A security firm guards business parks and depots at night. Its guards can't be everywhere, and fixed cameras leave blind spots. It wants a wheeled patrol robot that drives itself over swept, paved paths, watches with a daylight and a thermal camera, shows itself by lights and voice, and returns to its dock. The firm builds the robots for its own sites, and its technicians service them with hand tools. Passers-by will lean on the robot and shove it.

The docks already stand. Each has two contact plates, 56 mm apart and 165 mm above the ground, and gives 20 A at about 27 V.

The firm can draw on electronics assemblers, foundries, rubber and plastics moulders, machine shops, composite laminators, sheet-metal and welding shops, printing bureaus, extruders, gear cutters and coaters.

| Need | Target |
|---|---|
| Volume | 60 a year |
| Parts and shop work | under €18,000 each |
| Width, length, height | at most 850, 1,000, 1,450 mm |
| Turning round | on a path 1.2 m wide |
| Mass | 70 kg |
| Speed | at least 1.3 m/s |
| Stopping on the level | within 1 m |
| Ramps | 8°, driven and parked |
| Patrol | 6 h, at 145 W from 24 V |
| Recharging | within 2.5 h |
| Cameras | at least 900 mm high; all round, half a turn in 4 s; 15° up and down |
| People and obstacles | noticed on every side, out to 1 m |
| Emergency stop | latching button at least 600 mm high |
| Shove | 100 N at 1 m height, without tipping or damage |
| Weather | outdoors, IP54 |

---

**What the ramp, the shove and the patrol ask**

The groups of the robot add up to 17.8 + 15.7 + 10.5 + 6.2 + 6.8 + 13.2 + 3.6 + 5.5 = 79 kg by estimate. That is over the 70 kg wanted, so I size everything for 79.

- An 8° ramp pulls back with 79 × 9.81 × sin 8° = 108 N. Rolling drag adds about 14 N.
- A shove of 100 N at 1 m tips with 100 N m.
- The patrol needs 145 W × 6 h = 870 Wh.

**Turning on a narrow path**

Four fixed wheels, steered by skidding, would be simplest. With grip of 0.7 and wheels 260 mm before and behind the middle, they resist turning with 0.7 × 775 N × 0.26 m = 141 N m. That asks several times the ramp's force from the motors. Car-type steering can't turn on the spot.

I put two driven wheels in the middle and four swivel casters at the corners. The robot then turns about its own centre, and its corners sweep a circle of about 1.03 m.

Six wheels on a stiff frame would lift the driven pair at the foot of a ramp. There the casters touch 227 mm ahead and 297 mm behind, so the middle wheel must drop 227 × 297 / 524 × tan 8° = 18 mm. Each driven wheel hangs on two equal, level links 156 mm long. They swing 9.6° each way, which gives 26 mm. While the links lie level, neither drive nor brake changes the wheel's load.

A spring of 8.5 N/mm, fitted 45 mm short of its free length, pushes with 382 N along the diagonal of the links. At the wheel that is 382 × 65/169 = 147 N. With the wheel's own weight, the pair carries about 46% of the robot on the level, and an estimated 37% at the foot of a 10° ramp.

**A motor that leaves room for the battery**

The heavy battery belongs low and central. Between its tray and the wheel's upright only 48 mm is left, too little for a geared motor in line with the wheel. So the motor sits in the hub, without gears.

Wheel size decides whether that works. The climb takes 61 N at each wheel. A wheel of 190 mm would ask 61 × 0.095 = 5.8 N m, and one of 110 mm asks 61 × 0.055 = 3.4 N m. The motor gives 4.2 N m continuously, so I take 110 mm. At 1,600 °/s it drives 1.54 m/s.

The price is ground clearance: the 84 mm brake case hangs 13 mm above the road. On swept paving I accept that. The brake holds 5 N m, and parking on 8° asks 3.0 N m.

The 6 mm tyre is vulcanised on a turned aluminium rim that slides over the closed motor. A technician changes it with four screws once the hub cap is off.

**Energy and the dock**

Lead batteries, drained to half, would weigh around 50 kg. A lithium iron phosphate pack of 40 Ah weighs 9.4 kg and holds 1,020 Wh, so a patrol leaves 15%.

Two sprung, nickel-plated brass pads meet the dock's plates. They stand 6 mm beyond the rear safety edge and give 12 mm, so the edge can still be pressed.

**Seeing low, all round**

The lidar has 16 beams. If the lowest points 15° down, a lidar on the head at 1.25 m first meets the ground 4.7 m away. At 476 mm high it does so at 1.8 m. So the lidar stands between chassis and torso, and the torso needs legs instead of a column.

Four slanted struts carry it. Each casts a shadow of 2 × atan(31/351) = 10°. Range sensors at the four corners help to fill these gaps.

The struts are 50 × 10 mm bars of 5052 aluminium, cut by laser and bent three times. Each bears about 55 N of weight, and in a shove about 63 N more plus 25 N sideways. Taken as a cantilever, (118 × 185 + 25 × 231) / 650 mm³ gives 42 MPa at the foot's hole, against a yield of 193. Their posts pass through the shell with rubber grommets and stand on the frame, so the thin shell carries none of this.

**Skins without costly tools**

At 60 a year, injection moulds for covers half a metre long would weigh on every robot. The frame is a 4 mm aluminium plate with 44 mm flanges and six welded ribs. The shell is 2 mm sheet, bent and welded. Neither needs a tool of its own.

The deck and the torso's cover are vacuum-formed ABS, so they need draft and round edges. The torso's waist is narrower than what lies above and below, and one forming could not leave its tool. I form three pieces and cement them. Small housings and the ends of the head are sintered nylon. The four curved corner fittings are investment cast.

**Turning a head that people will grab**

A direct motor would need a brake to hold the head. A one-start worm on a wheel of 40 teeth holds by itself. A stepper drives it through a 2:1 belt, and each axis has its own drive of this kind.

Tilting asks most. The cameras pull the 5.5 kg head's centre forward. With it taken 110 mm above the axis and 25 mm ahead, 5.5 × 9.81 × (0.11 × sin 20° + 0.025 × cos 20°) = 3.3 N m, and the drive is rated at 5.

Someone who twists the head could overload the worm wheel's teeth. So the worm wheel is clamped between two friction washers, and slips at 2 × 1,180 N × 0.33 × 15.5 mm = 12 N m. Rubber buffers then take a lean.

The pan spindle runs in two 6008 bearings with centres 36 mm apart. The shove loads the upper one with about 440 N, a small part of what it can bear.

The tilt axis lies inside the rubber bellows, so the bellows folds and isn't sheared. The satellite antenna stands on a mast beside the head. The gap between them is about 28 mm at the closest, enough for a finger.

**Stopping for people**

Certified safety scanners would cost thousands of euros a robot. So far, the computer works out a protective field from lidar and range sensors, and a safety relay makes the drives brake. Three latching stop buttons reach that relay too: the chassis's on its own input, and the torso's two in series on another. Pressure-sensitive edges reach it through an evaluator.

Braking at 2 m/s² takes 1.54² / 4 = 0.6 m, after about 0.3 m of reaction. It asks 79 × 2 × 0.055 / 2 = 4.3 N m of each motor, within the driver's 4.4 N m braking limit. On ramps the speed is kept to 0.4 m/s.

**Cables past the moving joints**

Two steel conduits run under the rear struts. Power climbs one, and data the other. A slip ring under the pan spindle passes the leads up its 17 mm bore. The wheel cables hang in loops that roll with the suspension, and those of the motors enter through the hollow axles.

**Building it and getting back in**

1. Weld the frame, then hang the drives and casters on it.
2. Fit the electronics tray from above, and the battery in its tray from below.
3. Lower the finished shell, then add bumpers, deck and lidar.
4. Set the torso plate with its struts on the posts, then the pan drive, torso cover, mast and head.

A flap in the rear top opens to the breaker and the chassis fuses. A hatch behind the torso opens to the pan drive and router. The battery comes down with four screws, once the robot is on a stand. With its tray it weighs 10.5 kg and would drop with the last screw, so four lugs on the frame's ribs catch the tray 19 mm lower. Slid 8 mm to the robot's left, its notches pass the lugs and it comes down.

**Check against the brief**

- Volume: met; no process here needs more than 60 a year.
- Cost: not costed; parts and shop work must be priced against the €18,000 before release. Sheet metal and vacuum forming serve it; the safety scanners needed below add thousands of euros.
- Size: met; 754 mm wide over the antenna, 890 long over the contacts, 1,300 high.
- Turning: met by the model, 1.03 m. With scanners on the corners it is to be checked: they may reach (1,200 − 1,030) / 2 = 85 mm further out at most.
- Mass: missed, about 79 kg against 70. Smaller, lighter casters must replace the four of 2 kg, each built to carry 120. They can't save all 9 kg, and the scanners and the torsion bar below add some: may the rest stay?
- Speed: met, 1.54 m/s.
- Stopping: 0.9 m by calculation; wet paving is to be tested, since it needs grip of 0.44.
- Ramps: torque, travel and brakes suffice. Grip at the foot is to be tested: 122 N on the 39% of the weight that an 8° ramp leaves there needs 0.40.
- Patrol: met by calculation, 6 h at 145 W from 24 V. The scanners come on top: with 15 W guessed for both, a patrol takes 960 of the 1,020 Wh, which is to be checked. Cold and age may then take only 6% of the pack, against 15% today, so its size must be settled with that loss counted.
- Recharging: not shown yet. At the full 20 A it takes 870 Wh / (540 − 107) W = 2.0 h, but the pack charges up to 29.2 V and the dock gives about 27, so the current falls towards the end. The time must be worked out from the pack's charging curve; if it passes 2.5 h, the robot needs a step-up charger. With the scanners it is to be checked, at about 960 / (540 − 122) = 2.3 h.
- Cameras: height, speed and tilt met; 1,041 mm high and about 970 when tilted fully down, 180° each way at 60 °/s, 20° up and down. The view all round is to be tested, since the mast hides up to about 10° of a camera's view; if panning doesn't uncover that strip, the antenna needs another place.
- Obstacles: missed between the corner sensors for low things close to the robot, which lie under the lidar's beams: at the nose, below 0.476 − 0.445 × tan 15° = 0.36 m. The four strut shadows are to be tested. Two certified outdoor safety scanners, low on opposite corners, must cover both and trip the safety relay themselves. The casters leave them only about 50 mm behind the wall, so they must stand out, and the pressure-sensitive corners must reach further still.
- Emergency stop: met by the torso's two buttons, about 785 mm high at the rear and 715 at the front, under the screen. With buttons at the rear only, someone in front would have to reach round.
- Shove: missed by calculation. With the casters swivelled inward, the weight resists with 775 N × 0.15 m = 116 N m. But the sprung wheels push with 178 N each: the one on the pushed side takes off 69 N m, and the other gives back 16. That leaves 63 against 100, so the casters on the pushed side lift, and the robot leans until the suspension meets its stop. Whether it then stays up, and undamaged, is not proven. A torsion bar must tie the left and right links, so that load moves across: up to 116 + 2 × 178 × 0.09 = 148 N m. Its stiffness is to be checked on a ramp met at an angle, where one wheel must drop before the other. Lengthwise only (775 − 356) × 0.227 = 95 N m resist, so front and rear casters must also stand further apart, by an amount to be worked out at the final weight. Today's swivel 13 mm from the wall, so only smaller ones can.
- Weather: to be tested.

One trade-off remains: the low brake cases keep the robot on swept paving. The firm has still to say whether any edge or sill on its paths stands higher than their 13 mm; if so, the cases must be smaller or the wheels larger. Two risks must go. The protective field is not a certified safety device, hence the scanners. The corner castings stand 3 mm proud of the safety edges and switch nothing, so a corner relies on the field and on sensing the knock; pressure-sensitive corners must replace them.

The model that follows has none of these changes yet. The scanners, the new corners, the firmer stance and the lighter casters hold up its release. So do the costing, the pack's size and charging time, and the firm's answers on the weight that is left over and on the edges and sills of its paths.

design.py (build123d, millimetres) builds the pieces and their assembly, and ends with product, the parts list, where each made piece names the folder of its shop programs. Its other words: bodies: what moves as one, the first standing still; joins: how the copies of a body hold; joints: a tree, each at 0 in the pose drawn; stops: copies that meet at the end of a range; loops: pins that close a linkage; couples: gears, screws, belts and cables; rolls: how it runs on the floor; springs: their two ends; cables: drawn only; order: each copy with the way it comes from, and how far; show: about six seconds of the product at work; along: threaded on before the wire is fixed; slings: cloth or cord fast to two bodies; yearly: how many are made in a year; spec: the ratings, loads, sizes and flows of such a product; drives: what moves each axis. Part 1 of 7:

FILE: design.py
"""Wheeled security patrol robot: two sprung hub motors, four casters, a lidar bay and a pan-tilt camera head. It faces -y."""

from functools import cache
from math import acos, asin, atan, cos, degrees, hypot, pi, radians, sin, tan

from build123d import *


SIDES = (1, -1)
PITCH = {3: 0.5, 4: 0.7, 5: 0.8, 6: 1, 8: 1.25, 10: 1.5}
CLEAR = {3: 3.4, 4: 4.5, 5: 5.5, 6: 6.6, 8: 9, 10: 11}
CLINCH_HOLE = {4: 5.4, 5: 6.4, 6: 8.7, 8: 10.5}
STANDOFF_HOLE, DECK_STANDOFF_HOLE = 4.2, 7.1  # M3 and M4
CSK = 2.24  # head of ISO 10642, in screw diameters
PCB_T = 1.6
EDGE_BREAK = 0.3  # on the cut edges of large sheets that a hand meets, before coating; small sheets are tumbled
SEAT_FIT, SHAFT_FIT, SLIP_FIT = -0.02, 0.01, -0.02  # on the diameter, for bearings, bushes and dowels: N7, k5 and f6


def grid(x, y):
    return [(i * x, j * y) for i in SIDES for j in SIDES]


def polar(r, count, start=0):
    return [(r * cos(radians(start + k * 360 / count)), r * sin(radians(start + k * 360 / count))) for k in range(count)]


# ---- chassis shell
HALF_W, NOSE_X, NOSE_Y, FACET = 325, 122, 428, 13  # the rear is faceted like the front
CORNER_Y = NOSE_Y - (HALF_W - NOSE_X) * tan(radians(FACET))
CORNER_R, SHELL_T = 14, 2
HEM_Z, CROWN_Z, CROWN_Y, SLOPE, CROWN_R = 95, 347, 100, 5.6, 600
LIGHT_Z0, LIGHT_Z1, LIGHT_SIDE, LIGHT_LOW, LIGHT_HIGH = 258, 285, 90, 149, 123
LIGHT_LAP, LIGHT_DEPTH, LIGHT_WALL, LIGHT_BEND, LIGHT_LEAD = 6, 14.5, 2, 10, 76
LED_STRIP, LED_ENDS = (10, 1.5), (82, 122)  # width and thickness; its reach along side and facet
BUMPER_Z, BUMPER_R, BUMPER_OUT, BUMPER_END, BUMPER_LEAD = 110, 6, 8, 40, 48
LEAD_OFF, LEAD_CROSS_Z, CLIP_Z, CLIP_BASE = 16, 214, 150, 16  # an edge's lead climbs so far inside the wall, in a clip, outside the casters' sweep
FITTING_Z0, FITTING_Z1, FITTING_LEG, FITTING_T, FITTING_R, FITTING_SCREW = 92, 136, 58, 3, 4, (49, 129)
SENSOR_ALONG, SENSOR_Z, SENSOR_W, SENSOR_H = 24, 113, 20, 24
BRACKET_L, BRACKET_X, BRACKET_Y, BRACKET_T = 300, 300, 100, 3
SHELL_SCREWS, SHELL_HOLE = grid(BRACKET_X, BRACKET_Y), 8  # with play, to centre the shell
SHELL_SEAL = (16, 6)  # squeezed to 4 between shell and frame
PANEL_HOLE, STOP_AT, KEY_AT, RESET_AT = 22.5, (165, 360), (-165, 335), (-165, 380)  # IEC 60947-5-1 cut-outs in the rear top, where no wall can strike them
DOCK_Z, DOCK_WINDOW, DOCK_PITCH, DOCK_SCREW_X, DOCK_T = 165, (90, 26), 56, 60, 8
DOCK_STROKE, DOCK_PAD, DOCK_PLUNGER, DOCK_STEM, DOCK_BOSS, DOCK_PLAY = 12, (30, 4), (18, 20), 10, 24, 0.6  # each sprung pad stands 6 beyond the safety edge, and gives way to 6 behind it
DOCK_SPRING_D, DOCK_WIRE, DOCK_COILS, DOCK_FITTED, DOCK_FREE = 15, 1.2, 4, 24, 30  # 1.7 N/mm: 17 N on each pad when it is docked, 4 in
FLAP_Y, FLAP, FLAP_OPENING, FLAP_FOAM, FLAP_SCREWS = 350, (240, 120), (200, 84), 4, grid(80, 51)  # in the rear top, over the breaker and the fuses
GRILLE_Y, GRILLE_D, GRILLE_H, GRILLE_RISE, GRILLE_BORE = -349, 140, 16, 4, 110
GRILLE_SCREWS, GRILLE_HOLE, GRILLE_RINGS = polar(62, 4, 45), 3, [(12, 6), (24, 12), (36, 18), (48, 24)]

# ---- deck and lidar
DECK = [(62, -268), (106, -298), (282, -243), (282, 243), (106, 258)]  # short behind, so that it slides out sideways between the struts
DECK_R, DECK_EDGE, DECK_Z, DECK_FLAT, DECK_DRAFT, DECK_WALL = 12, 16, 396, 85, 5, 2.8
DECK_BLEND, DECK_GROOVE_R, DECK_GROOVE, DECK_ARCS = 7, 2, 0.8, (150, 200, 250)
DECK_BRIM, DECK_SEAL, DECK_FOAM, DECK_LAP = 6, 3, 4.5, 12  # brim for the seal
DECK_EAR, DECK_HOLE, DECK_SCREWS = 8, 6, [(s * x, y) for s in SIDES for x, y in [(140, -298), (292, -212), (292, -68), (292, 68), (292, 212), (80, 268)]]  # ears on the brim
LIDAR_D, LIDAR_Z, WINDOW_Z0, WINDOW_Z1, LIDAR_TOP = 100, 416, 447, 506, 530
LIDAR_FLANGE_D, LIDAR_STEP_D, LIDAR_STEP = 140, 126, 6
LIDAR_SCREWS, LIDAR_DOWELS, LIDAR_LEAD, LIDAR_LEAD_HOLE, LIDAR_WAY = grid(48, 29), [(-44, 0), (44, 0)], (0, 20), 20, 64  # the hole passes the lidar's plug
LIDAR_PLUG, LIDAR_PLUG_THREAD = (16, 48), 12  # M12 x 1, IEC 61076-2-101
LIDAR_SEAT_Z, LIDAR_HOLE = 390, 132  # the flange stands on its pedestal, through a grommet in the deck

# ---- frame
FRAME_Z, FRAME_T, FRAME_X, FRAME_FLANGE, FRAME_GAP = 240, 4, 319, 44, 6
FRAME_TOP, FRAME_BEND, FLANGE_Y, BEND_RELIEF = FRAME_Z + FRAME_T, 10, 335, 4
FRAME_RIBS, FRAME_RIB_T, FRAME_RIB_H = [s * y for y in (124, 206.5, 317.5) for s in SIDES], 5, 36  # each side of the battery and of the caster plates
RIB_TENONS, CHEEK_TENONS, TENON, TENON_H, TENON_PLAY = (-270, -90, 90, 270), (-95, 0), 24, 3.5, 0.3
BRACE_T, BRACE_W, BRACE_GAP, CASTER_ROOM, NOSE_RAIL_X, SIDE_RAIL_Y = 4, 36, 2, 134, 203, 215  # a rail behind each bumper: the wall springs so far, and then bears on it
STAY_X, STAY_FOOT, STAY_TENON, STAY_TENON_Y, STAY_KNEE, SIDE_STAY_X = 110, 26, 16, 370, (330, 194), 265
BATTERY, BATTERY_Z, BOX_T, BATTERY_SOCKET = (260, 180, 150), 85, 3, (-103, 62)
BOX_X, BOX_Y = BATTERY[0] / 2 + 2, BATTERY[1] / 2 + 2
BOX_FLANGE, BOX_SCREWS = 26, grid(108, BOX_Y + 16)
TRAY_LUG, TRAY_DROP, TRAY_SHIFT = (4, 15, 12), 19, 8  # unscrewed, the tray sinks so far on its lugs, clear of the battery's socket, and slides so far to pass them
TRAY_LUGS = grid(60, FRAME_RIBS[0] - (FRAME_RIB_T + TRAY_LUG[1]) / 2)
TRAY, TRAY_T, TRAY_SCREWS, EAR_T = (440, 380), 3, grid(210, 182), 2
TRAY_TOP = FRAME_TOP + TRAY_T
MOTOR_WAYS, DOCK_WAY, BUMPER_WAYS, WAY_D, WAY_PITCH = [(150, 0), (-150, 0)], (0, 385), grid(255, 340), 24, 10
FAN_AT, FAN, FAN_T, FAN_SCREWS = [(s * 55, 262) for s in SIDES], 80, 25, grid(35.75, 35.75)
VENT_AT = [(x, -y) for x, y in FAN_AT]
PEDESTAL_X, PEDESTAL_W, PEDESTAL_T, PEDESTAL_FOOT, PEDESTAL_SCREWS = 78, 90, 3, 104, grid(95, 30)
UNITS = {  # middle on the tray, size, holes in the ears, sockets
    "Computer": ((0, -122), (180, 125, 55), grid(97, 45), 6),
    "Motor driver": ((170, -100), (97, 140, 31), [(0, -77), (0, 77)], 7),
    "Converter": ((165, 140), (74, 74, 32), [(-44, 0), (44, 0)], 3),
    "Stabiliser": ((68, 142), (64, 52, 28), [(0, -33), (0, 33)], 4),
    "Network switch": ((-165, 135), (95, 70, 27), [(0, -42), (0, 42)], 5),
    "Edge evaluator": ((-175, 45), (70, 44, 30), [(0, -29), (0, 29)], 5),
    "Amplifier": ((165, 52), (80, 60, 25), [(-47, 0), (47, 0)], 3),
    "Inertial unit": ((0, -15), (44, 40, 20), [(-29, 0), (29, 0)], 1),
}
UNIT_STUDS = [(at[0] + x, at[1] + y) for at, _, holes, _ in UNITS.values() for x, y in holes]
RAIL_AT, RAIL_L, RAIL_SCREWS = (-165, -102), 156, [(0, -70), (0, 70)]  # EN 60715, 35 x 7.5
RELAY_UNITS = {"Contactor": (-36.5, 45, 80), "Safety relay": (9, 45, 90), "Brake relay": (45.5, 27, 60)}  # place along the rail, width, height
SERVICE_Y, FUSE_RAIL_X, FUSE_RAIL_L, FUSE_RAIL_SCREWS = 352, -50, 90, [(0, -37), (0, 37)]  # a second rail lies across the floor, under the service flap
FUSE_UNITS = {"Charge diode": (-14, 27, 60), "Breaker": (9, 18, 70), "Fuse": (23, 9, 60)}
RAIL_UNITS = {**RELAY_UNITS, **FUSE_UNITS}
FUSE_BLOCK_X, FUSE_BLOCK, FUSE_BLOCK_FEET = 55, (56, 40, 22), [(-35, 0), (35, 0)]
FLOOR_STUDS = [(FUSE_RAIL_X + along, SERVICE_Y) for _, along in FUSE_RAIL_SCREWS] + [(FUSE_BLOCK_X + x, SERVICE_Y) for x, _ in FUSE_BLOCK_FEET]
BASE_BOARD, BASE_BOARD_AT, BASE_BOARD_HOLES, STANDOFF = (120, 80), (-30, 135), grid(55, 35), 12
LIGHT_PLUGS, CORNER_PLUGS, FAN_PLUGS = grid(45, 32), [(x, s * 32) for x in (28.5, -33.5) for s in SIDES], [(15, 32), (-15, 32)]
BASE_PLUGS = {"supply": (-3, 32), "relay": (-14.5, -32), "computer": (12, -32), "driver": (53, -14), "torso": (53, 14), "battery": (-53, -14), "dock": (-53, 14)}

# ---- wheels
CASTER_X, CASTER_Y, TRAIL, CASTER_D, CASTER_W = 185, 262, 35, 190, 50
CASTER_SCREWS, CASTER_PLATE_T = grid(30, 40), 5
WHEEL_D, WHEEL_W, WHEEL_X = 110, 50, 215
# hub motor, measured outward from the wheel's inner face
BELL_D, BELL_BORE, BELL_Z0, BELL_Z1, BELL_FLOOR, BELL_RING_R = 95, 90, 1, 46.5, 44.5, 38  # the outer cover is the motor's bell
COVER_WEB, COVER_RING_Z, BELL_SCREW_Z, BELL_SCREWS = 3, 8.6, 5.4, range(45, 360, 90)
RIM_D, RIM_OPENING, RIM_SCREWS = 98, 72, polar(42, 4)
STATOR_D, STACK_Z0, STACK_Z1, END_TURNS, STATOR_Z, AXLE_FLAT = 81, 9.5, 39.5, 3.5, 25, 6.3
STATOR_SLOTS, MAGNETS = 27, 30
INNER_BEARING_Z, OUTER_BEARING_Z = 4.5, 37
AXLE_D, AXLE_BORE, AXLE_START, AXLE_LEAD_Z, AXLE_END, CLAMP_FLAT = 20, 11, -36, 18.3, 42.8, 8.5
BRAKE_D, BRAKE_Z0, BRAKE_Z1, BRAKE_HEX, BRAKE_HUB_Z, SEAL_D, SEAL_W = 84, -20, -1, 27, -16, 32, 4
BRAKE_SCREWS = polar(35, 1, 30) + polar(35, 1, 150)  # to the rear and up from the axle
LEVER_R, LEVER_W, LEVER_Z, LEVER_AT, LEVER_THROW = 78, 8, (-15, -12), 245, 20  # the hand release is pressed down, so that no knock from the road frees the brake
# suspension: two equal level links a side, so that neither drive nor brake changes the wheel's load
LINK_L, LINK_RISE, LINK_SWING, LINK_W, LINK_BOSS, LINK_WEB = 156, 65, 9.6, 39.6, 24, (20, 14)  # 26 each way; the foot of a 10 degree ramp asks 23
HANGER_PINS = [(-102, 133 + k * LINK_RISE) for k in range(2)]
UPRIGHT_PINS = [(y + LINK_L, z) for y, z in HANGER_PINS]
LINK_X, CHEEK_T, UPRIGHT_T, SADDLE, SADDLE_SCREWS = WHEEL_X + BRAKE_Z0, 6, 12, (42, 10), (-15, 15)
PIN_D, BUSH_D, BUSH_FLANGE, SLEEVE_L, SLEEVE_COLLAR, PIN_HOLE = 12, 16, 2, 58, (44, 46), 8.3
DAMPER_L, DAMPER_X, DAMPER_EYE_W, SPRING_SEAT = hypot(LINK_L, LINK_RISE), LINK_X + (SLEEVE_COLLAR[1] + SLEEVE_L) / 2, 11.8, 30
SPRING_D, SPRING_WIRE, SPRING_COILS, SPRING_FITTED, SPRING_FREE = 38, 4.5, 13, 100, 145  # 8.5 N/mm: the drive wheels carry 46% of the weight on the level, 37% at the foot of a ramp

# ---- struts, measured inward from the post
STRUTS = [(439, -90 + 32.5), (439, -90 - 32.5), (457, 90 - 39), (457, 90 + 39)]  # radius and bearing of each post
POSTS = [(r * cos(radians(a)), r * sin(radians(a))) for r, a in STRUTS]
POST_HOLE = 52  # for a grommet
POST_D, POST_NECK, POST_HEAD_Z, POST_TOP, SHIM_T, CAP_D, CAP_T = 48, 30, 310, 336, 4, 46, 8
STRUT_W, STRUT_T, STRUT_R, KNEE, STRUT_ANGLE, STRUT_END, STRUT_SCREWS = 50, 10, 15, (48, 412), 58, 250, (185, 232)
FOOT_Z, TORSO_Z = POST_TOP + SHIM_T, 571
COVER_W, COVER_OUT, COVER_IN, COVER_TIP, INLAY_W, INLAY_T, COVER_SCREWS = 62, 14, 11, 14, 40, 2, (45, 125)
CONDUIT_D, CONDUIT_WALL, CONDUIT_BEND = 22, 2, 40
CONDUIT = [(377, 322), (377, 414), (288, 535), (182, 535), (131, 586)]  # radius and height, under a rear strut
CONDUIT_AT = [(CONDUIT[0][0] * cos(radians(a)), CONDUIT[0][0] * sin(radians(a))) for _, a in STRUTS[2:]]
SOCKET_D, SOCKET_Z, SOCKET_HOLE = 36, 356, 29

# ---- torso
PLATE_X, PLATE_Y, PLATE_T, PLATE_BEVEL, PLATE_FLOOR, SKIRT_R = 213.5, 283.5, 12, 5, 3, 22
PLATE_INSET, SKIRT_FOAM = 6, 4.5  # a foam strip seals the skirt to the plate
CLEAT, CLEAT_IN, CLEAT_BACK, CLEAT_HOLE = (36, 30), 18.5, 9, 6  # the cover stands on eight cleats; their holes are wide, for the plastic's growth in the sun
SIDE_CLEATS, END_CLEATS = grid(PLATE_X - CLEAT_IN, 65), grid(80, PLATE_Y - CLEAT_IN)
PLATE_TOP = TORSO_Z + PLATE_T
PLATE_SCREWS = [((r - u) * cos(radians(a)), (r - u) * sin(radians(a))) for r, a in STRUTS for u in STRUT_SCREWS]
GLUE_LINE = 0.1
FORM_DRAFT, FORM_R = 3, 6  # on the upright walls of skirt and waist
SKIRT_Z0, SKIRT_Z1, WAIST_Z, SKIRT_STEP, SKIRT_WALL = 577, 623, 654, 27, 2.8
WAIST_X, WAIST_Y, WAIST_TOP, WAIST_WALL, WAIST_OPENING = 157, 218, 681, 2.8, (280, 402)
PYRAMID_Z, NECK_Z, PYRAMID_FOOT, PYRAMID_HEAD, PYRAMID_R, PYRAMID_WALL = 691, 887, (184, 245), (128, 151), 14, 2.8
LEAN = [atan((a - b) / (NECK_Z - PYRAMID_Z)) for a, b in zip(PYRAMID_FOOT, PYRAMID_HEAD)]
SCREEN_Z, BEZEL, BEZEL_T, SCREEN, SCREEN_UP = 814, (276, 166), 14, (242, 137), 6
FRONT_STOP_Z = 715  # a stop button under the screen, for someone in front
VESA, SCREEN_LEAD, SCREEN_HOLE = grid(37.5, 37.5), (0, -8), 32  # VESA 75; the hole passes an HDMI plug
HATCH_Z, HATCH, HATCH_T, HATCH_OPENING, HATCH_GAP, HATCH_FOAM = 785, (226, 156), 2, (190, 120), 1, 1.5  # in the rear slope
HATCH_PLAN, HATCH_Y = (HATCH_OPENING[0], 48), PYRAMID_FOOT[1] - (HATCH_Z - PYRAMID_Z) * tan(LEAN[1]) - PYRAMID_WALL / 2  # the opening, seen from above
HATCH_SCREWS, RIVET_HOLE = grid(104, 69) + [(0, s * 69) for s in SIDES], 6
TAB, TAB_OUT, TAB_Y, TAB_Z, TAB_TILT, TAB_SCREWS, TAB_BRACKET_T = (66, 130, 30), 72, -145, 641, 26, (-46, -30), 4
BACKING, BACKING_T, LEAD_HOLE = (120, 31), 3, 6
TAB_MID = sum(TAB_SCREWS) / 2
TOWER_X, TOWER_W, TOWER_T, TOWER_SCREWS, PAN_PLATE_SCREWS = 100, 170, 3, grid(115, 65), grid(83, 65)
FRONT_TOWER = 15  # the third wall, across the other two, stands so much further out
TOWER_FEET, TOWER_HEADS = (points + [(y, -x - FRONT_TOWER) for x, y in points[:2]] for points in (TOWER_SCREWS, PAN_PLATE_SCREWS))
HEAD_BOARD, HEAD_BOARD_HOLES, TOWER_UNIT_Z, ROUTER, ROUTER_SCREWS = (120, 80), grid(55, 35), 665, (110, 90, 28), grid(35, 30)
HEAD_PLUGS = {"supply": (0, 32), "pan motor": (-42, 32), "pan encoder": (-22, 32), "tilt encoder": (22, 32), "tilt motor": (42, 32)}
MAST_X, MAST_Y, MAST_Z, MAST_D, MAST_WALL, MAST_BEND, MAST_TOP, MAST_ROOT = 338, 52, 854, 22, 1.5, 50, 1240, 92  # a finger's gap, 25, to the head in every pose
MAST_HOLE, KEY_HOLE = 28, 12  # for grommets
MAST_LINE = [(MAST_ROOT, MAST_Z), (MAST_X, MAST_Z), (MAST_X, MAST_TOP)]
DISH_D, DISH_Z, HEIGHT, STUD_D, STUD_PITCH = 148, MAST_TOP, 1300, 25.4, 25.4 / 14  # 1-14 UNS marine mount, with the TNC plug inside it
CLAMP_X, CLAMP, CLAMP_SCREWS, CLAMP_BOLT, CLAMP_SLIT, CLAMP_HINGE = 108, (36, 50, 36), grid(12, 18), 2, 2, 3

# ---- pan and tilt
PAN_PLATE_Z, PAN_PLATE_T, PAN_PLATE = 830, 6, (-104, 128, 114)  # from and to in x, and to each side in y
PAN_PLATE_TOP, HOUSING_TOP = PAN_PLATE_Z + PAN_PLATE_T, NECK_Z - PYRAMID_WALL
HOUSING_D, HOUSING_PILOT, HOUSING_SCREWS, COVER_TOP_SCREWS, NECK_HOLE = 110, 80, polar(48, 4), polar(49, 4, 45), 85
PAN_BEARING, TILT_BEARING = (40, 68, 15), (15, 32, 9)  # 6008 and 6002
LOW_BEARING_Z = PAN_PLATE_TOP - 3
V_RING_SEAT, V_RING_SECTION, V_RING_BODY, V_RING_FITTED = 67, 5, 5.5, 7  # V-65A: shafts of 63 to 68, 9 wide free and 7 fitted, on a counterface from 70 to 82
SPINDLE_BORE, SPINDLE_END, SPINDLE_FLANGE_Z, SPINDLE_SCREWS, PAN_SHAFT = 17, 784, HOUSING_TOP + V_RING_FITTED, polar(27, 4, 45), 25
CLUTCH_DISC, CLUTCH_WASHER, CLUTCH_SPRING, CLUTCH_NUT, CLUTCH_FLAT = (37, 1.5), (50, 2), 2.2, (38, 7), 1.5  # on both axes; 1180 N on two faces: it slips at 12 N m
SLIP_RING, SLIP_ROTOR, SLIP_Z, SLIP_SCREWS, SLIP_BRACKET_T, SLIP_BRACKET_Y, SLIP_FEET = (22, 45), 13, 777, [(-17, 0), (17, 0)], 2, 55, [(-12, 69), (12, 69)]
NECK_PLATE_Z, NECK_PLATE_T, YOKE_BASE_T = 899, 5, 6
YOKE_Z = NECK_PLATE_Z + NECK_PLATE_T + YOKE_BASE_T
YOKE_X, YOKE_T, YOKE_W, YOKE_BASE, YOKE_SCREWS, YOKE_FEET, BUFFER_Y, BUFFER_D, BUFFER_H = 62, 12, 70, (152, 156), grid(55, 68), (-22, 22), 98, 25, 35
TILT_Z, TILT_RANGE, TRUNNION_X, TRUNNION_T, TRUNNION_FEET, TILT_SHAFT = 950, 20, 84, 12, (-18, 18), 17  # the axis lies within the bellows, which so folds and isn't sheared
# worm drive: x along the worm, y from the output axis to the worm, z away from the plate that carries it
MODULE, TEETH, WORM_D, WORM_Z, WHEEL_FACE = 1.5, 40, 25, 20, 12
WORM_Y = (MODULE * TEETH + WORM_D) / 2
BLOCK_X, BLOCK_GAP, BLOCK_Y0, BLOCK_Y1, BLOCK_Y2, BLOCK_H = 35, 25, 27, 58, 70, 36
BLOCK_FEET, BLOCK_END_SCREWS, READER_SCREWS = [(-16, 64), (16, 64)], [(64, 10), (31.5, 31.5)], [(-7, 64), (7, 64)]
BELT_CENTRES, PULLEY_TEETH, BELT_X, BELT_W, MOTOR_PLATE_T = 48.6, (40, 20), 48, 6, 3  # GT2 belt, 158 long
MOTOR_Z, NEMA17 = WORM_Z + BELT_CENTRES, grid(15.5, 15.5)
HUB_PIN, HUB_PIN_Z, CLUTCH_HUB_Z = (5, 36), 6.5, 1  # ISO 8752
WORM_SET_X, PULLEY_SET_X, RING_Z, SHAFT_FLAT = 20, 42.5, 39, 0.8

# ---- neck and head
NECK_R, RIB_R, RIB_ROOT, RIB_PITCH, RIBS, RIB_WALL = 131, 138, 125, 7, 10, 2.6  # the wall measured level: the flanks are 0.8 thick
BELLOWS_RING, BELLOWS_SCREWS = (230, 248), polar(119.5, 6)
HEAD_Z, HEAD_TOP, HEAD_Y, HEAD_X, CHIN_X, CHIN_Z, HEAD_LEAN, HEAD_R = 983, 1135, 200, 199, 186, 1002, 7, 45
BROW_X = HEAD_X - (HEAD_TOP - CHIN_Z) * tan(radians(HEAD_LEAN))
HOOD_T, HOOD_Y, HOOD_LIP, HOOD_SCREWS = 1.5, 186, 160, grid(170, 120)
FLOOR, FLOOR_T, FLOOR_OPENING, LUGS = (360, 380), 3, (164, 170), grid(61, 177)
FLOOR_Z = HEAD_Z - FLOOR_T
FACE = [(61, 1004), (74, 995), (156, 995), (182, 1012), (170, 1090), (155, 1090), (136, 1114)]
PANEL_T, CAMERA_X, CAMERA_Z, CAMERA_Y, EAR_Z = 3, 111, 1041, -192, 1064
WINDOW = [(38, 1004, 7), (38, 1048, 2), (56, 1048, 7), (56, 1080, 7)]
CAMERA_BODY, LAMPS, CRADLE_SCREWS = (70, 72, 86), [(23, 22), (23, -22), (-23, -22)], (-177, -150)
BOSS_Y, BOSS_Z, BOSS_D, BOSS_THREAD = 118, 1046, 66, 40
BAR_X, BAR_Y, BAR_Z, BAR_TOP, BAR_FOOT_X = 141, 19, 1159, 1210, 110
HUB_AT, HUB, HUB_SCREWS = (0, 160), (104, 44, 24), [(-30, 0), (30, 0)]
STATUS_LAMP, WINDOW_FOAM, COLLAR_FOAM = 30, 2, 3  # the lamp's distance from the lens


# ======================================================================== sketches and cutters

def outline(points):
    """A face through corners (x, y) or (x, y, radius)."""
    corners = []
    for a, p, b in zip(points[-1:] + points[:-1], points, points[1:] + points[:1]):
        here, r = Vector(*p[:2]), p[2] if len(p) > 2 else 0
        u, v = (Vector(*a[:2]) - here).normalized(), (Vector(*b[:2]) - here).normalized()
        half = radians(u.get_angle(v)) / 2
        corners.append([here + u * r / tan(half), here + (u + v).normalized() * r * (1 / sin(half) - 1), here + v * r / tan(half)] if r else [here])
    edges = []
    for corner, following in zip(corners, corners[1:] + corners[:1]):
        if len(corner) == 3:
            edges.append(Edge.make_three_point_arc(*corner))
        if (corner[-1] - following[0]).length > 1e-6:
            edges.append(Edge.make_line(corner[-1], following[0]))
    return Face(Wire(edges))


def shifted(points, by, closed=True):
    """The corners moved to the left of their way (inward, if they run anticlockwise), with their radii."""
    moved = []
    for k, p in enumerate(points):
        here = Vector(*p[:2])
        into = (here - Vector(*points[k - 1][:2])).normalized() if closed or k else None
        out = (Vector(*points[(k + 1) % len(points)][:2]) - here).normalized() if closed or k < len(points) - 1 else into
        into = out if into is None else into
        q = here + Vector(-into.Y - out.Y, into.X + out.X) * (by / (1 + into.dot(out)))
        radius = max(p[2] - (by if into.cross(out).Z > 0 else -by), 0) if len(p) > 2 and p[2] else 0
        moved.append((q.X, q.Y, radius))
    return moved


def both(half):
    """A right half, listed upward, with its mirror image."""
    return list(half) + [(-p[0], *p[1:]) for p in reversed(half)]


def bent(line, left, right=0):
    """Section of a bent sheet that lies so far to the left and right of a line."""
    return outline(shifted(line, left, False) + shifted(line, -right, False)[::-1])


def rod(d, z0, z1, at=(0, 0)):
    return Solid.make_cylinder(d / 2, abs(z1 - z0), Plane((at[0], at[1], min(z0, z1))))


def block(x0, x1, y0, y1, z0, z1):
    return Solid.make_box(abs(x1 - x0), abs(y1 - y0), abs(z1 - z0), Plane((min(x0, x1), min(y0, y1), min(z0, z1))))


def prism(face, z0, z1, plane=Plane.XY):
    return plane.location * Solid.extrude(face.moved(Location((0, 0, z0))), (0, 0, z1 - z0))


def holes(points, d, z0, z1, plane=Plane.XY):
    add([plane.location * rod(d, z0, z1, p) for p in points], mode=Mode.SUBTRACT)


def core_depth(m, depth):
    return depth + 3 * PITCH[m]


def tapped(points, m, z, depth, plane=Plane.XY):
    """Blind threads from the face at z; a negative depth runs down."""
    holes(points, m, z, z + depth, plane)
    holes(points, m - PITCH[m], z, z + core_depth(m, abs(depth)) * depth / abs(depth), plane)


def countersunk(points, m, z, depth, plane=Plane.XY):
    holes(points, CLEAR[m], z, z + depth, plane)
    sink = (CSK * m - CLEAR[m]) / 2
    add([plane.location * Solid.make_cone(CSK * m / 2, CLEAR[m] / 2, sink, Plane((x, y, z), z_dir=(0, 0, depth))) for x, y in points], mode=Mode.SUBTRACT)


def moved_by(points, at):
    return [(x + at[0], y + at[1]) for x, y in points]


def frame(origin, z_dir=(0, 0, 1), x_dir=None):
    return Plane(origin, x_dir=x_dir, z_dir=z_dir)


def crown_z(y):
    return CROWN_Z - max(abs(y) - CROWN_Y, 0) * tan(radians(SLOPE))


def on_crown(x, y):
    """A plane on the shell's top: on its level middle, or on its front or rear slope."""
    lean = radians(SLOPE) * ((y > CROWN_Y) - (y < -CROWN_Y))
    return frame((x, y, crown_z(y)), (0, sin(lean), cos(lean)), (1, 0, 0))


def under_crown(lift):
    """All that lies under the shell's top face, raised by lift."""
    reach = NOSE_Y + 40
    line = shifted([(-reach, crown_z(reach)), (-CROWN_Y, CROWN_Z, CROWN_R), (CROWN_Y, CROWN_Z, CROWN_R), (reach, crown_z(reach))], lift, False)
    return prism(outline(line + [(line[-1][0], 0), (line[0][0], 0)]), -reach, reach, Plane.YZ)


CHASSIS = both([(NOSE_X, -NOSE_Y), (HALF_W, -CORNER_Y, CORNER_R), (HALF_W, CORNER_Y, CORNER_R), (NOSE_X, NOSE_Y)])
DECK_PLAN = both([(*p, DECK_R) for p in DECK])
HEAD_SECTION = both([(CHIN_X, HEAD_Z, 3.5), (HEAD_X, CHIN_Z, 3.5), (BROW_X, HEAD_TOP, HEAD_R)])
# the two walls at the front corner on +x: x runs away from the corner, z outward
FACET_WALL = frame((HALF_W, -CORNER_Y, 0), (sin(radians(FACET)), -cos(radians(FACET)), 0), (-cos(radians(FACET)), -sin(radians(FACET)), 0))
SIDE_WALL = frame((HALF_W, -CORNER_Y, 0), (1, 0, 0), (0, 1, 0))
REAR_WALL = frame((0, NOSE_Y, 0), (0, 1, 0), (-1, 0, 0))
GRILLE_SEAT, FLAP_SEAT = on_crown(0, GRILLE_Y), on_crown(0, FLAP_Y)
SLOPE_PLANE = frame((KNEE[0], 0, KNEE[1]), (-sin(radians(STRUT_ANGLE)), 0, cos(radians(STRUT_ANGLE))), (cos(radians(STRUT_ANGLE)), 0, sin(radians(STRUT_ANGLE))))


def on_wall(wall, along, z, out=0):
    """A plane on a corner wall, facing out."""
    return frame(wall.origin + wall.x_dir * along + wall.z_dir * out + Vector(0, 0, z), wall.z_dir, wall.x_dir)


def pyramid_face(axis, side, z):
    """A plane on a slope of the pyramid at height z, facing out, with y up the slope."""
    way = Vector(side, 0, 0) if axis == 0 else Vector(0, side, 0)
    reach = PYRAMID_FOOT[axis] - (z - PYRAMID_Z) * tan(LEAN[axis])
    return frame(way * reach + Vector(0, 0, z), way * cos(LEAN[axis]) + Vector(0, 0, sin(LEAN[axis])), Vector(0, 0, 1).cross(way))


def tab_plane(side):
    """On the skirt's side, level with the middle of a tab's face: x outward, z the way that the tab looks."""
    draft, tilt = radians(FORM_DRAFT), radians(TAB_TILT)
    out, up = Vector(side * cos(draft), 0, sin(draft)), Vector(-side * sin(draft), 0, cos(draft))
    return frame((side * (PLATE_X - (TAB_Z - SKIRT_Z0) * tan(draft)), TAB_Y, TAB_Z), Vector(0, -cos(tilt), 0) + up * sin(tilt), out)


def skirt_screw_planes(side):
    """The two bracket screws, then the antenna lead."""
    tab = tab_plane(side)
    return [frame(tab.from_local_coords((0, side * y, z)), tab.x_dir) for y, z in [*((y, -12) for y in TAB_SCREWS), (TAB_MID + 4, -42)]]


def backing_plane(side):
    """In the middle of the plate behind the skirt's wall: x to the rear, y up."""
    first, second, _ = skirt_screw_planes(side)
    return frame((first.origin + second.origin) / 2 - first.z_dir * (SKIRT_WALL + BACKING_T / 2), first.z_dir * side, (0, 1, 0))


def boss_plane(side):
    lean = radians(HEAD_LEAN)
    return frame((side * (HEAD_X - (BOSS_Z - CHIN_Z) * tan(lean)), BOSS_Y, BOSS_Z), (side * cos(lean), 0, sin(lean)), (0, side, 0))


SCREEN_SEAT, HATCH_SEAT = pyramid_face(1, -1, SCREEN_Z), pyramid_face(1, 1, HATCH_Z)
FRONT_STOP_SEAT = pyramid_face(1, -1, FRONT_STOP_Z)
MAST_SEAT = frame(pyramid_face(0, 1, MAST_Z + 0.4).origin + Vector(0, MAST_Y, 0), pyramid_face(0, 1, MAST_Z).z_dir, (0, 1, 0))


# ======================================================================== chassis shell

def chassis_band(out0, out1, z0, z1):
    """A band round the chassis, between two distances from its outer face."""
    return prism(outline(shifted(CHASSIS, -out1)), z0, z1) - prism(outline(shifted(CHASSIS, -out0)), z0, z1)


def light_window(grow, short=0):
    low, high = LIGHT_Z0 - grow, LIGHT_Z1 + grow
    slant = (LIGHT_LOW - LIGHT_HIGH) / (LIGHT_Z1 - LIGHT_Z0)
    tip = outline([(-20, -low), (LIGHT_LOW - short + grow * (slant + hypot(1, slant)), -low), (LIGHT_HIGH - short + grow * (hypot(1, slant) - slant), -high), (-20, -high)])
    return prism(tip, -20, 5, FACET_WALL) + block(HALF_W - 20, HALF_W + 5, -CORNER_Y - 5, -CORNER_Y + LIGHT_SIDE + grow - short, low, high)


def corner_holes():
    """Planes of the two fitting screws, then of the sensor's lead."""
    return [on_wall(wall, *FITTING_SCREW) for wall in (FACET_WALL, SIDE_WALL)] + [on_wall(FACET_WALL, SENSOR_ALONG, BUMPER_Z)]


EDGE_LEADS = [on_wall(FACET_WALL, BUMPER_LEAD, BUMPER_Z), frame((HALF_W, CORNER_Y - BUMPER_LEAD, BUMPER_Z), (1, 0, 0))]  # behind one end of each safety edge
WALL_X = shifted(CHASSIS, SHELL_T)[0][0]  # the walls meet at the inner edge of each crease


@cache
def make_side_wall():
    with BuildPart() as wall:
        with BuildSketch(Plane.XY.offset(HEM_Z)):
            add(bent([(WALL_X, SHELL_T - NOSE_Y), *shifted(CHASSIS, SHELL_T)[1:3], (WALL_X, NOSE_Y - SHELL_T)], 0, SHELL_T))
        extrude(amount=CROWN_Z - HEM_Z)
        add(under_crown(-SHELL_T) & block(0, HALF_W, -NOSE_Y, 0, 0, CROWN_Z), mode=Mode.INTERSECT)
        add(light_window(0), mode=Mode.SUBTRACT)
        for plane, d in zip(corner_holes(), (CLINCH_HOLE[4], CLINCH_HOLE[4], 7)):
            holes([(0, 0)], d, -5, 1, plane)
        mirror(about=Plane.XZ)
        for plane in EDGE_LEADS:
            holes([(0, 0)], 7, -5, 1, plane)
    return wall.part


@cache
def make_front_wall():
    with BuildPart() as wall:
        add(block(-WALL_X, WALL_X, -NOSE_Y, SHELL_T - NOSE_Y, HEM_Z, crown_z(NOSE_Y) - SHELL_T / cos(radians(SLOPE))))
    return wall.part


@cache
def make_rear_wall():
    with BuildPart() as wall:
        add(make_front_wall().rotate(Axis.Z, 180))
        holes([(s * DOCK_SCREW_X, DOCK_Z) for s in SIDES], CLINCH_HOLE[4], -5, 1, REAR_WALL)
        with BuildSketch(REAR_WALL), Locations((0, DOCK_Z)):
            RectangleRounded(*DOCK_WINDOW, 6)
        extrude(amount=-5, mode=Mode.SUBTRACT)
    return wall.part


def shell_top(side, seats):
    """The front or rear half of the top; the two are butt welded beside the deck."""
    with BuildPart() as top:
        add(under_crown(0) & block(-HALF_W, HALF_W, 0, side * NOSE_Y, 0, DECK_Z))
        add(under_crown(-SHELL_T), mode=Mode.SUBTRACT)
        add(prism(outline(CHASSIS), 0, DECK_Z), mode=Mode.INTERSECT)
        add(prism(outline(shifted(DECK_PLAN, DECK_LAP - 2)), 0, DECK_Z), mode=Mode.SUBTRACT)  # service opening
        for at, d in seats + [(at, DECK_STANDOFF_HOLE) for at in DECK_SCREWS if at[1] * side > 0]:
            holes([(0, 0)], d, -5, 1, on_crown(*at))
    return top.part


@cache
def make_front_top():
    with BuildPart() as top:
        add(shell_top(-1, [(at, POST_HOLE) for at in POSTS[:2]] + [((0, GRILLE_Y), GRILLE_BORE)]))
        holes(GRILLE_SCREWS, CLEAR[4], -5, 1, GRILLE_SEAT)
    return top.part


@cache
def make_rear_top():
    with BuildPart() as top:
        add(shell_top(1, [(at, POST_HOLE) for at in POSTS[2:]] + [(at, SOCKET_HOLE) for at in CONDUIT_AT] + [(at, PANEL_HOLE) for at in (STOP_AT, KEY_AT, RESET_AT)]))
        holes(FLAP_SCREWS, DECK_STANDOFF_HOLE, -5, 1, FLAP_SEAT)
        with BuildSketch(FLAP_SEAT.offset(1)):
            RectangleRounded(*FLAP_OPENING, 6)
        extrude(amount=-5, mode=Mode.SUBTRACT)
    return top.part


@cache
def make_service_flap():  # to the breaker, which isolates the pack, and to all fuses of the chassis
    with BuildPart() as flap:
        with BuildSketch():
            RectangleRounded(*FLAP, 9)
        extrude(amount=SHELL_T)
        holes(FLAP_SCREWS, CLEAR[4], 0, SHELL_T)
    return flap.part


@cache
def make_flap_gasket():
    with BuildPart() as gasket:
        with BuildSketch():
            RectangleRounded(*FLAP, 9)
            RectangleRounded(*FLAP_OPENING, 6, mode=Mode.SUBTRACT)
        extrude(amount=FLAP_FOAM)
        holes(FLAP_SCREWS, DECK_STANDOFF_HOLE + 0.4, 0, FLAP_FOAM)
    return gasket.part


@cache
def make_shell_bracket():
    with BuildPart() as bracket:
        with BuildSketch(Plane.XZ):
            add(bent([(-36, 0), (0, 0, 2 * BRACKET_T + 1), (0, 30)], BRACKET_T))
        extrude(amount=BRACKET_L / 2, both=True)
        holes([(BRACKET_X - HALF_W + SHELL_T, s * BRACKET_Y) for s in SIDES], CLINCH_HOLE[6], 0, BRACKET_T)
    return bracket.part


def light_band(in0, in1, z0=0, z1=CROWN_Z):
    """A band behind the wall, between two depths, that goes round the corner wide enough for the LED strip."""
    plan = lambda depth: outline([(x, y, LIGHT_BEND + LIGHT_DEPTH - depth if len(p) > 2 else 0) for p, (x, y, _) in zip(CHASSIS, shifted(CHASSIS, depth))])
    return prism(plan(in0), z0, z1) - prism(plan(in1), z0, z1)


LIGHT_Z = (LIGHT_Z0 + LIGHT_Z1) / 2
LIGHT_LEAD_PLANE = on_wall(SIDE_WALL, LIGHT_LEAD, LIGHT_Z, LIGHT_WALL - LIGHT_DEPTH)


@cache
def make_corner_light_a():  # opal, bent hot
    with BuildPart() as light:
        add(chassis_band(-SHELL_T, 0, LIGHT_Z0, LIGHT_Z1) & light_window(-0.4, 2.2))
    return light.part


@cache
def make_light_housing_a():  # a white channel behind the lens
    floor, inside = LIGHT_DEPTH - LIGHT_WALL, light_window(-2.5, 2.2)
    with BuildPart() as housing:
        add(chassis_band(-SHELL_T - 2.5, -SHELL_T, 0, CROWN_Z) & light_window(LIGHT_LAP))  # bonding flange
        add((chassis_band(-SHELL_T - 5, -SHELL_T, 0, CROWN_Z) + light_band(SHELL_T + 2, LIGHT_DEPTH)) & light_window(0))
        add((chassis_band(-SHELL_T - 6, 0, 0, CROWN_Z) + light_band(SHELL_T + 2, floor)) & inside, mode=Mode.SUBTRACT)
        holes([(0, 0)], 5, -LIGHT_WALL - 1, 1, LIGHT_LEAD_PLANE)
    return housing.part


@cache
def make_light_housing_b():
    with BuildPart() as housing:
        add(make_light_housing_a().mirror(Plane.YZ))
    return housing.part


@cache
def make_corner_light_b():
    with BuildPart() as light:
        add(make_corner_light_a().mirror(Plane.YZ))
    return light.part


def corner_path(leg):
    """The outer face of the front corner on +x at floor level, so far along each wall."""
    corner, turn = Vector(HALF_W, -CORNER_Y), radians(90 - FACET)
    a, b = (corner + wall.x_dir * CORNER_R * tan(turn / 2) for wall in (SIDE_WALL, FACET_WALL))
    middle = a - Vector(CORNER_R, 0) + Vector(cos(turn / 2), -sin(turn / 2)) * CORNER_R
    return Wire([Edge.make_line(corner + SIDE_WALL.x_dir * leg, a), Edge.make_three_point_arc(a, middle, b), Edge.make_line(b, corner + FACET_WALL.x_dir * leg)])


def bead(r, back=0):
    """Section of the bumper's bead: x outward from the wall, y up."""
    return outline([(back, BUMPER_Z - r), (BUMPER_OUT + r, BUMPER_Z - r, r), (BUMPER_OUT + r, BUMPER_Z + r, r), (back, BUMPER_Z + r)])


def round_corner(section):
    start = frame((HALF_W, -CORNER_Y + FITTING_LEG, 0), (0, -1, 0), (1, 0, 0))
    return Solid.sweep(start * section, corner_path(FITTING_LEG))


def fitting_channel():
    return round_corner(bead(BUMPER_R + 0.3, -1))


def fitting_corners(wall):
    """What the rounding takes off the two corners of a leg."""
    leg = lambda r: outline([(0, FITTING_Z0), (FITTING_LEG, FITTING_Z0, r), (FITTING_LEG, FITTING_Z1, r), (0, FITTING_Z1)])
    upright = frame(wall.origin + wall.z_dir * FITTING_T / 2, wall.x_dir.cross(Vector(0, 0, 1)), wall.x_dir)
    return [prism(face, -FITTING_T / 2, FITTING_T / 2, upright) for face in (leg(0) - leg(FITTING_R)).faces()]


@cache
def fitting_blank():
    r = BUMPER_R + FITTING_T
    with BuildPart() as fitting:
        add(round_corner(outline([(0, FITTING_Z0), (FITTING_T, FITTING_Z0, 1), (FITTING_T, BUMPER_Z - r, 1), (BUMPER_OUT + r, BUMPER_Z - r, r),
                                  (BUMPER_OUT + r, BUMPER_Z + r, r), (FITTING_T, BUMPER_Z + r, 1), (FITTING_T, FITTING_Z1, 1), (0, FITTING_Z1)])))
        add([fitting_channel(), *fitting_corners(FACET_WALL), *fitting_corners(SIDE_WALL)], mode=Mode.SUBTRACT)
        with BuildSketch(on_wall(FACET_WALL, SENSOR_ALONG, SENSOR_Z, -1)):
            RectangleRounded(SENSOR_W, SENSOR_H + 4, 1.5)
        extrude(amount=25, mode=Mode.SUBTRACT)
    return fitting.part


@cache
def make_corner_fitting_a():
    with BuildPart() as fitting:
        add(fitting_blank())
        for plane in corner_holes()[:2]:
            holes([(0, 0)], CLEAR[4], -1, 5, plane)
    return fitting.part


@cache
def make_corner_fitting_b():
    with BuildPart() as fitting:
        add(make_corner_fitting_a().mirror(Plane.YZ))
    return fitting.part


GRILLE_SECTION = [(GRILLE_BORE / 2, 0), (GRILLE_D / 2, 0), (GRILLE_D / 2, GRILLE_H - 1), (GRILLE_D / 2 - 1, GRILLE_H), (GRILLE_D / 2 - 30, GRILLE_H + GRILLE_RISE - 1),
                  (GRILLE_D / 2 - 52, GRILLE_H + GRILLE_RISE), (0, GRILLE_H + GRILLE_RISE), (0, GRILLE_H - 1), (GRILLE_BORE / 2, GRILLE_H - 1)]
GRILLE_HOLES = [p for r, count in GRILLE_RINGS for p in polar(r, count)]


@cache
def make_speaker_grille():
    with BuildPart() as grille:
        with BuildSketch(Plane.XZ):
            add(outline(GRILLE_SECTION))
        revolve(axis=Axis.Z)
        holes(GRILLE_HOLES, GRILLE_HOLE, 0, 2 * GRILLE_H)
        tapped(GRILLE_SCREWS, 4, 0, 9)
    return grille.part


CONTACTS, DOCK_SCREWS = [(s * DOCK_PITCH / 2, 0) for s in SIDES], [(s * DOCK_SCREW_X, 0) for s in SIDES]
PAD_Z = DOCK_T - DOCK_PAD[1] + DOCK_STROKE
DOCK_SEAT = PAD_Z - DOCK_PLUNGER[1] - DOCK_FITTED
DOCK_BACK = DOCK_SEAT - 4


@cache
def make_contact_block():  # each boss guides a contact and seats its spring
    with BuildPart() as holder:
        with BuildSketch():
            RectangleRounded(2 * DOCK_SCREW_X + 20, 44, 8)
        extrude(amount=DOCK_T)
        chamfer(holder.faces().sort_by(Axis.Z)[-1].edges(), 2)
        with BuildSketch():
            RectangleRounded(DOCK_WINDOW[0] - 1, DOCK_WINDOW[1] - 1, 5.5)
        extrude(amount=-SHELL_T)
        add([rod(DOCK_BOSS, DOCK_BACK, 0, at) for at in CONTACTS])
        holes(CONTACTS, DOCK_PAD[0] + 2 * DOCK_PLAY, DOCK_T - DOCK_PAD[1], DOCK_T)
        holes(CONTACTS, DOCK_PLUNGER[0] + DOCK_PLAY, DOCK_SEAT, DOCK_T)
        holes(CONTACTS, DOCK_STEM + DOCK_PLAY, DOCK_BACK, DOCK_T)
        holes(DOCK_SCREWS, CLEAR[4], 0, DOCK_T)
    return holder.part


CONTACT_SHANK, CONTACT_SHOULDER = 1, DOCK_BACK - PAD_Z
CONTACT_END = CONTACT_SHOULDER - 12
CONTACT_SECTION = [(0, CONTACT_END), (2.3, CONTACT_END), (3, CONTACT_END + 0.7), (3, CONTACT_SHOULDER), (DOCK_STEM / 2, CONTACT_SHOULDER), (DOCK_STEM / 2, -DOCK_PLUNGER[1]),
                   (DOCK_PLUNGER[0] / 2 - 0.5, -DOCK_PLUNGER[1]), (DOCK_PLUNGER[0] / 2, 0.5 - DOCK_PLUNGER[1]), (DOCK_PLUNGER[0] / 2, 0),
                   (DOCK_PAD[0] / 2, 0), (DOCK_PAD[0] / 2, DOCK_PAD[1] - 1), (DOCK_PAD[0] / 2 - 1, DOCK_PAD[1]), (0, DOCK_PAD[1])]


@cache
def make_charge_contact():  # a plunger; the washer on its M6 stud stops it against the spring
    with BuildPart() as contact:
        with BuildSketch(Plane.XZ):
            add(outline(CONTACT_SECTION))
        revolve(axis=Axis.Z)
    return contact.part


@cache
def make_contact_spring():
    with BuildPart() as spring:
        add(rod(DOCK_SPRING_D, 0, DOCK_FITTED))
        holes([(0, 0)], DOCK_SPRING_D - 2 * DOCK_WIRE, 0, DOCK_FITTED)
    return spring.part


# ======================================================================== deck and lidar

def deck_z(x, y):
    """The deck's top: it follows the crown at its edge and rises to a plateau round the lidar."""
    edge = CROWN_Z + DECK_EDGE - (CROWN_Z - crown_z(DECK[2][1])) * (y / DECK[2][1]) ** 2
    t = min(max((hypot(x, y) - DECK_FLAT) / (DECK[2][0] + 10 - DECK_FLAT), 0), 1)
    return edge + (DECK_Z + 1 - edge) * (1 + cos(pi * t)) / 2


@cache
def deck_body(wall):
    """The dome as a solid, less a wall."""
    steps = [k * 32 for k in range(-10, 11)]
    dome = Face.make_surface_from_array_of_points([[Vector(x, y, deck_z(x, y) - wall * 1.01) for x in steps] for y in steps], tol=0.05)
    low = crown_z(DECK[1][1]) - 10
    with BuildPart() as body:
        for z in (low, DECK_Z - wall):
            with BuildSketch(Plane.XY.offset(z)):
                add(outline(shifted(DECK_PLAN, wall + (z - CROWN_Z) * tan(radians(DECK_DRAFT)))))
        loft(ruled=True)
        add(Solid.extrude(dome, (0, 0, 120)), mode=Mode.SUBTRACT)
        fillet(body.faces().sort_by(SortBy.AREA)[-2:].sort_by(Axis.Z)[-1].outer_wire().edges(), DECK_BLEND - wall)
    return body.part

def deck_grooves():
    """Middle lines of the four seams from the lidar to the corners, then of the three arcs between the front two. Their ends run out."""
    reach, corner = hypot(*DECK[3]) - 3 * DECK_BLEND, degrees(atan(DECK[3][0] / DECK[3][1]))
    steps, lifts = [0, 0.03, *(n / 16 for n in range(1, 16)), 0.97, 1], [1.4, 0.35, *[0] * 15, 0.35, 1.4]
    seams = [[(x * k / hypot(x, y), y * k / hypot(x, y)) for k in (DECK_FLAT + 8 + (reach - DECK_FLAT - 8) * t for t in steps)] for x, y in grid(*DECK[3])]
    arcs = [[polar(radius, 1, -90 + (corner - degrees(4 / radius)) * (2 * t - 1))[0] for t in steps] for radius in DECK_ARCS]
    return [Edge.make_spline([Vector(x, y, deck_z(x, y) + DECK_GROOVE_R - DECK_GROOVE + lift) for (x, y), lift in zip(points, lifts)]) for points in seams + arcs]


@cache
def deck_brim():
    with BuildSketch() as brim:
        add(outline(shifted(DECK_PLAN, -DECK_BRIM)))
        with Locations(*DECK_SCREWS):
            Circle(DECK_EAR)
        fillet([v for v in brim.vertices() if any(abs(hypot(v.X - x, v.Y - y) - DECK_EAR) < 0.01 and outline(shifted(DECK_PLAN, -DECK_BRIM - 0.01)).is_inside(v) for x, y in DECK_SCREWS)], 6.5)
    return brim.sketch.face()


@cache
def make_deck():
    with BuildPart() as deck:
        add(prism(deck_brim(), 0, DECK_Z) & under_crown(DECK_SEAL + DECK_WALL))
        add(deck_body(0))
        add(under_crown(DECK_SEAL), mode=Mode.SUBTRACT)
        add(deck_body(DECK_WALL), mode=Mode.SUBTRACT)
        holes([(0, 0)], LIDAR_HOLE, CROWN_Z, DECK_Z)
        add([on_crown(*at).location * rod(DECK_HOLE, 0, DECK_SEAL + DECK_WALL + 1) for at in DECK_SCREWS], mode=Mode.SUBTRACT)  # wide, for the plastic's growth in the sun
        add([Solid.sweep(Face(Wire.make_circle(DECK_GROOVE_R, Plane(line @ 0, z_dir=line % 0))), Wire([line])) for line in deck_grooves()], mode=Mode.SUBTRACT)
    return deck.part


LIDAR_FLANGE_T, LIDAR_NECK, DOWEL_HOLE = LIDAR_Z - LIDAR_SEAT_Z, DECK_Z + LIDAR_STEP - LIDAR_SEAT_Z, 4 + SEAT_FIT
LIDAR_FLANGE_SECTION = [(0, 0), (LIDAR_STEP_D / 2 - 1.5, 0), (LIDAR_STEP_D / 2, 1.5), (LIDAR_STEP_D / 2, LIDAR_NECK), (LIDAR_FLANGE_D / 2 - 3, LIDAR_NECK), (LIDAR_FLANGE_D / 2, LIDAR_NECK + 3),
                        (LIDAR_FLANGE_D / 2, LIDAR_FLANGE_T - 2), (LIDAR_FLANGE_D / 2 - 2, LIDAR_FLANGE_T), (0, LIDAR_FLANGE_T)]


@cache
def make_lidar_flange():
    with BuildPart() as flange:
        with BuildSketch(Plane.XZ):
            add(outline(LIDAR_FLANGE_SECTION))
        revolve(axis=Axis.Z)
        holes([(0, 0)], 6.8, 0, LIDAR_FLANGE_T)  # 1/4-20 screw
        holes([LIDAR_LEAD], LIDAR_LEAD_HOLE, 0, LIDAR_FLANGE_T)
        holes(LIDAR_DOWELS, DOWEL_HOLE, 0, LIDAR_FLANGE_T)
        holes(LIDAR_SCREWS, CLEAR[5], 0, LIDAR_FLANGE_T)
        holes(LIDAR_SCREWS, 9.5, LIDAR_FLANGE_T - 6, LIDAR_FLANGE_T)
    return flange.part


PEDESTAL_H = LIDAR_SEAT_Z - TRAY_TOP


@cache
def make_lidar_pedestal():
    t = PEDESTAL_T
    with BuildPart() as pedestal:
        with BuildSketch(Plane.XZ):
            add(bent(both([(PEDESTAL_FOOT, t), (PEDESTAL_X, t, t + 1), (PEDESTAL_X, PEDESTAL_H, 2 * t + 1)]), t))
        extrude(amount=PEDESTAL_W / 2, both=True)
        holes([(0, 0)], LIDAR_WAY, 0, PEDESTAL_H)
        holes(LIDAR_SCREWS, CLINCH_HOLE[5], 0, PEDESTAL_H)
        holes(LIDAR_DOWELS, 4.2, 0, PEDESTAL_H)
        holes(PEDESTAL_SCREWS, CLEAR[4], 0, t)
    return pedestal.part


# ======================================================================== frame

CASTERS = grid(CASTER_X, CASTER_Y)
FRAME_TAPS = [p for at in FAN_AT for p in moved_by(FAN_SCREWS, at)]
CHEEK_X = (LINK_X - CHEEK_T, LINK_X + SLEEVE_L)
FRAME_NUTS = {5: TRAY_SCREWS, 6: BOX_SCREWS, 8: [p for at in CASTERS for p in moved_by(CASTER_SCREWS, at)]}
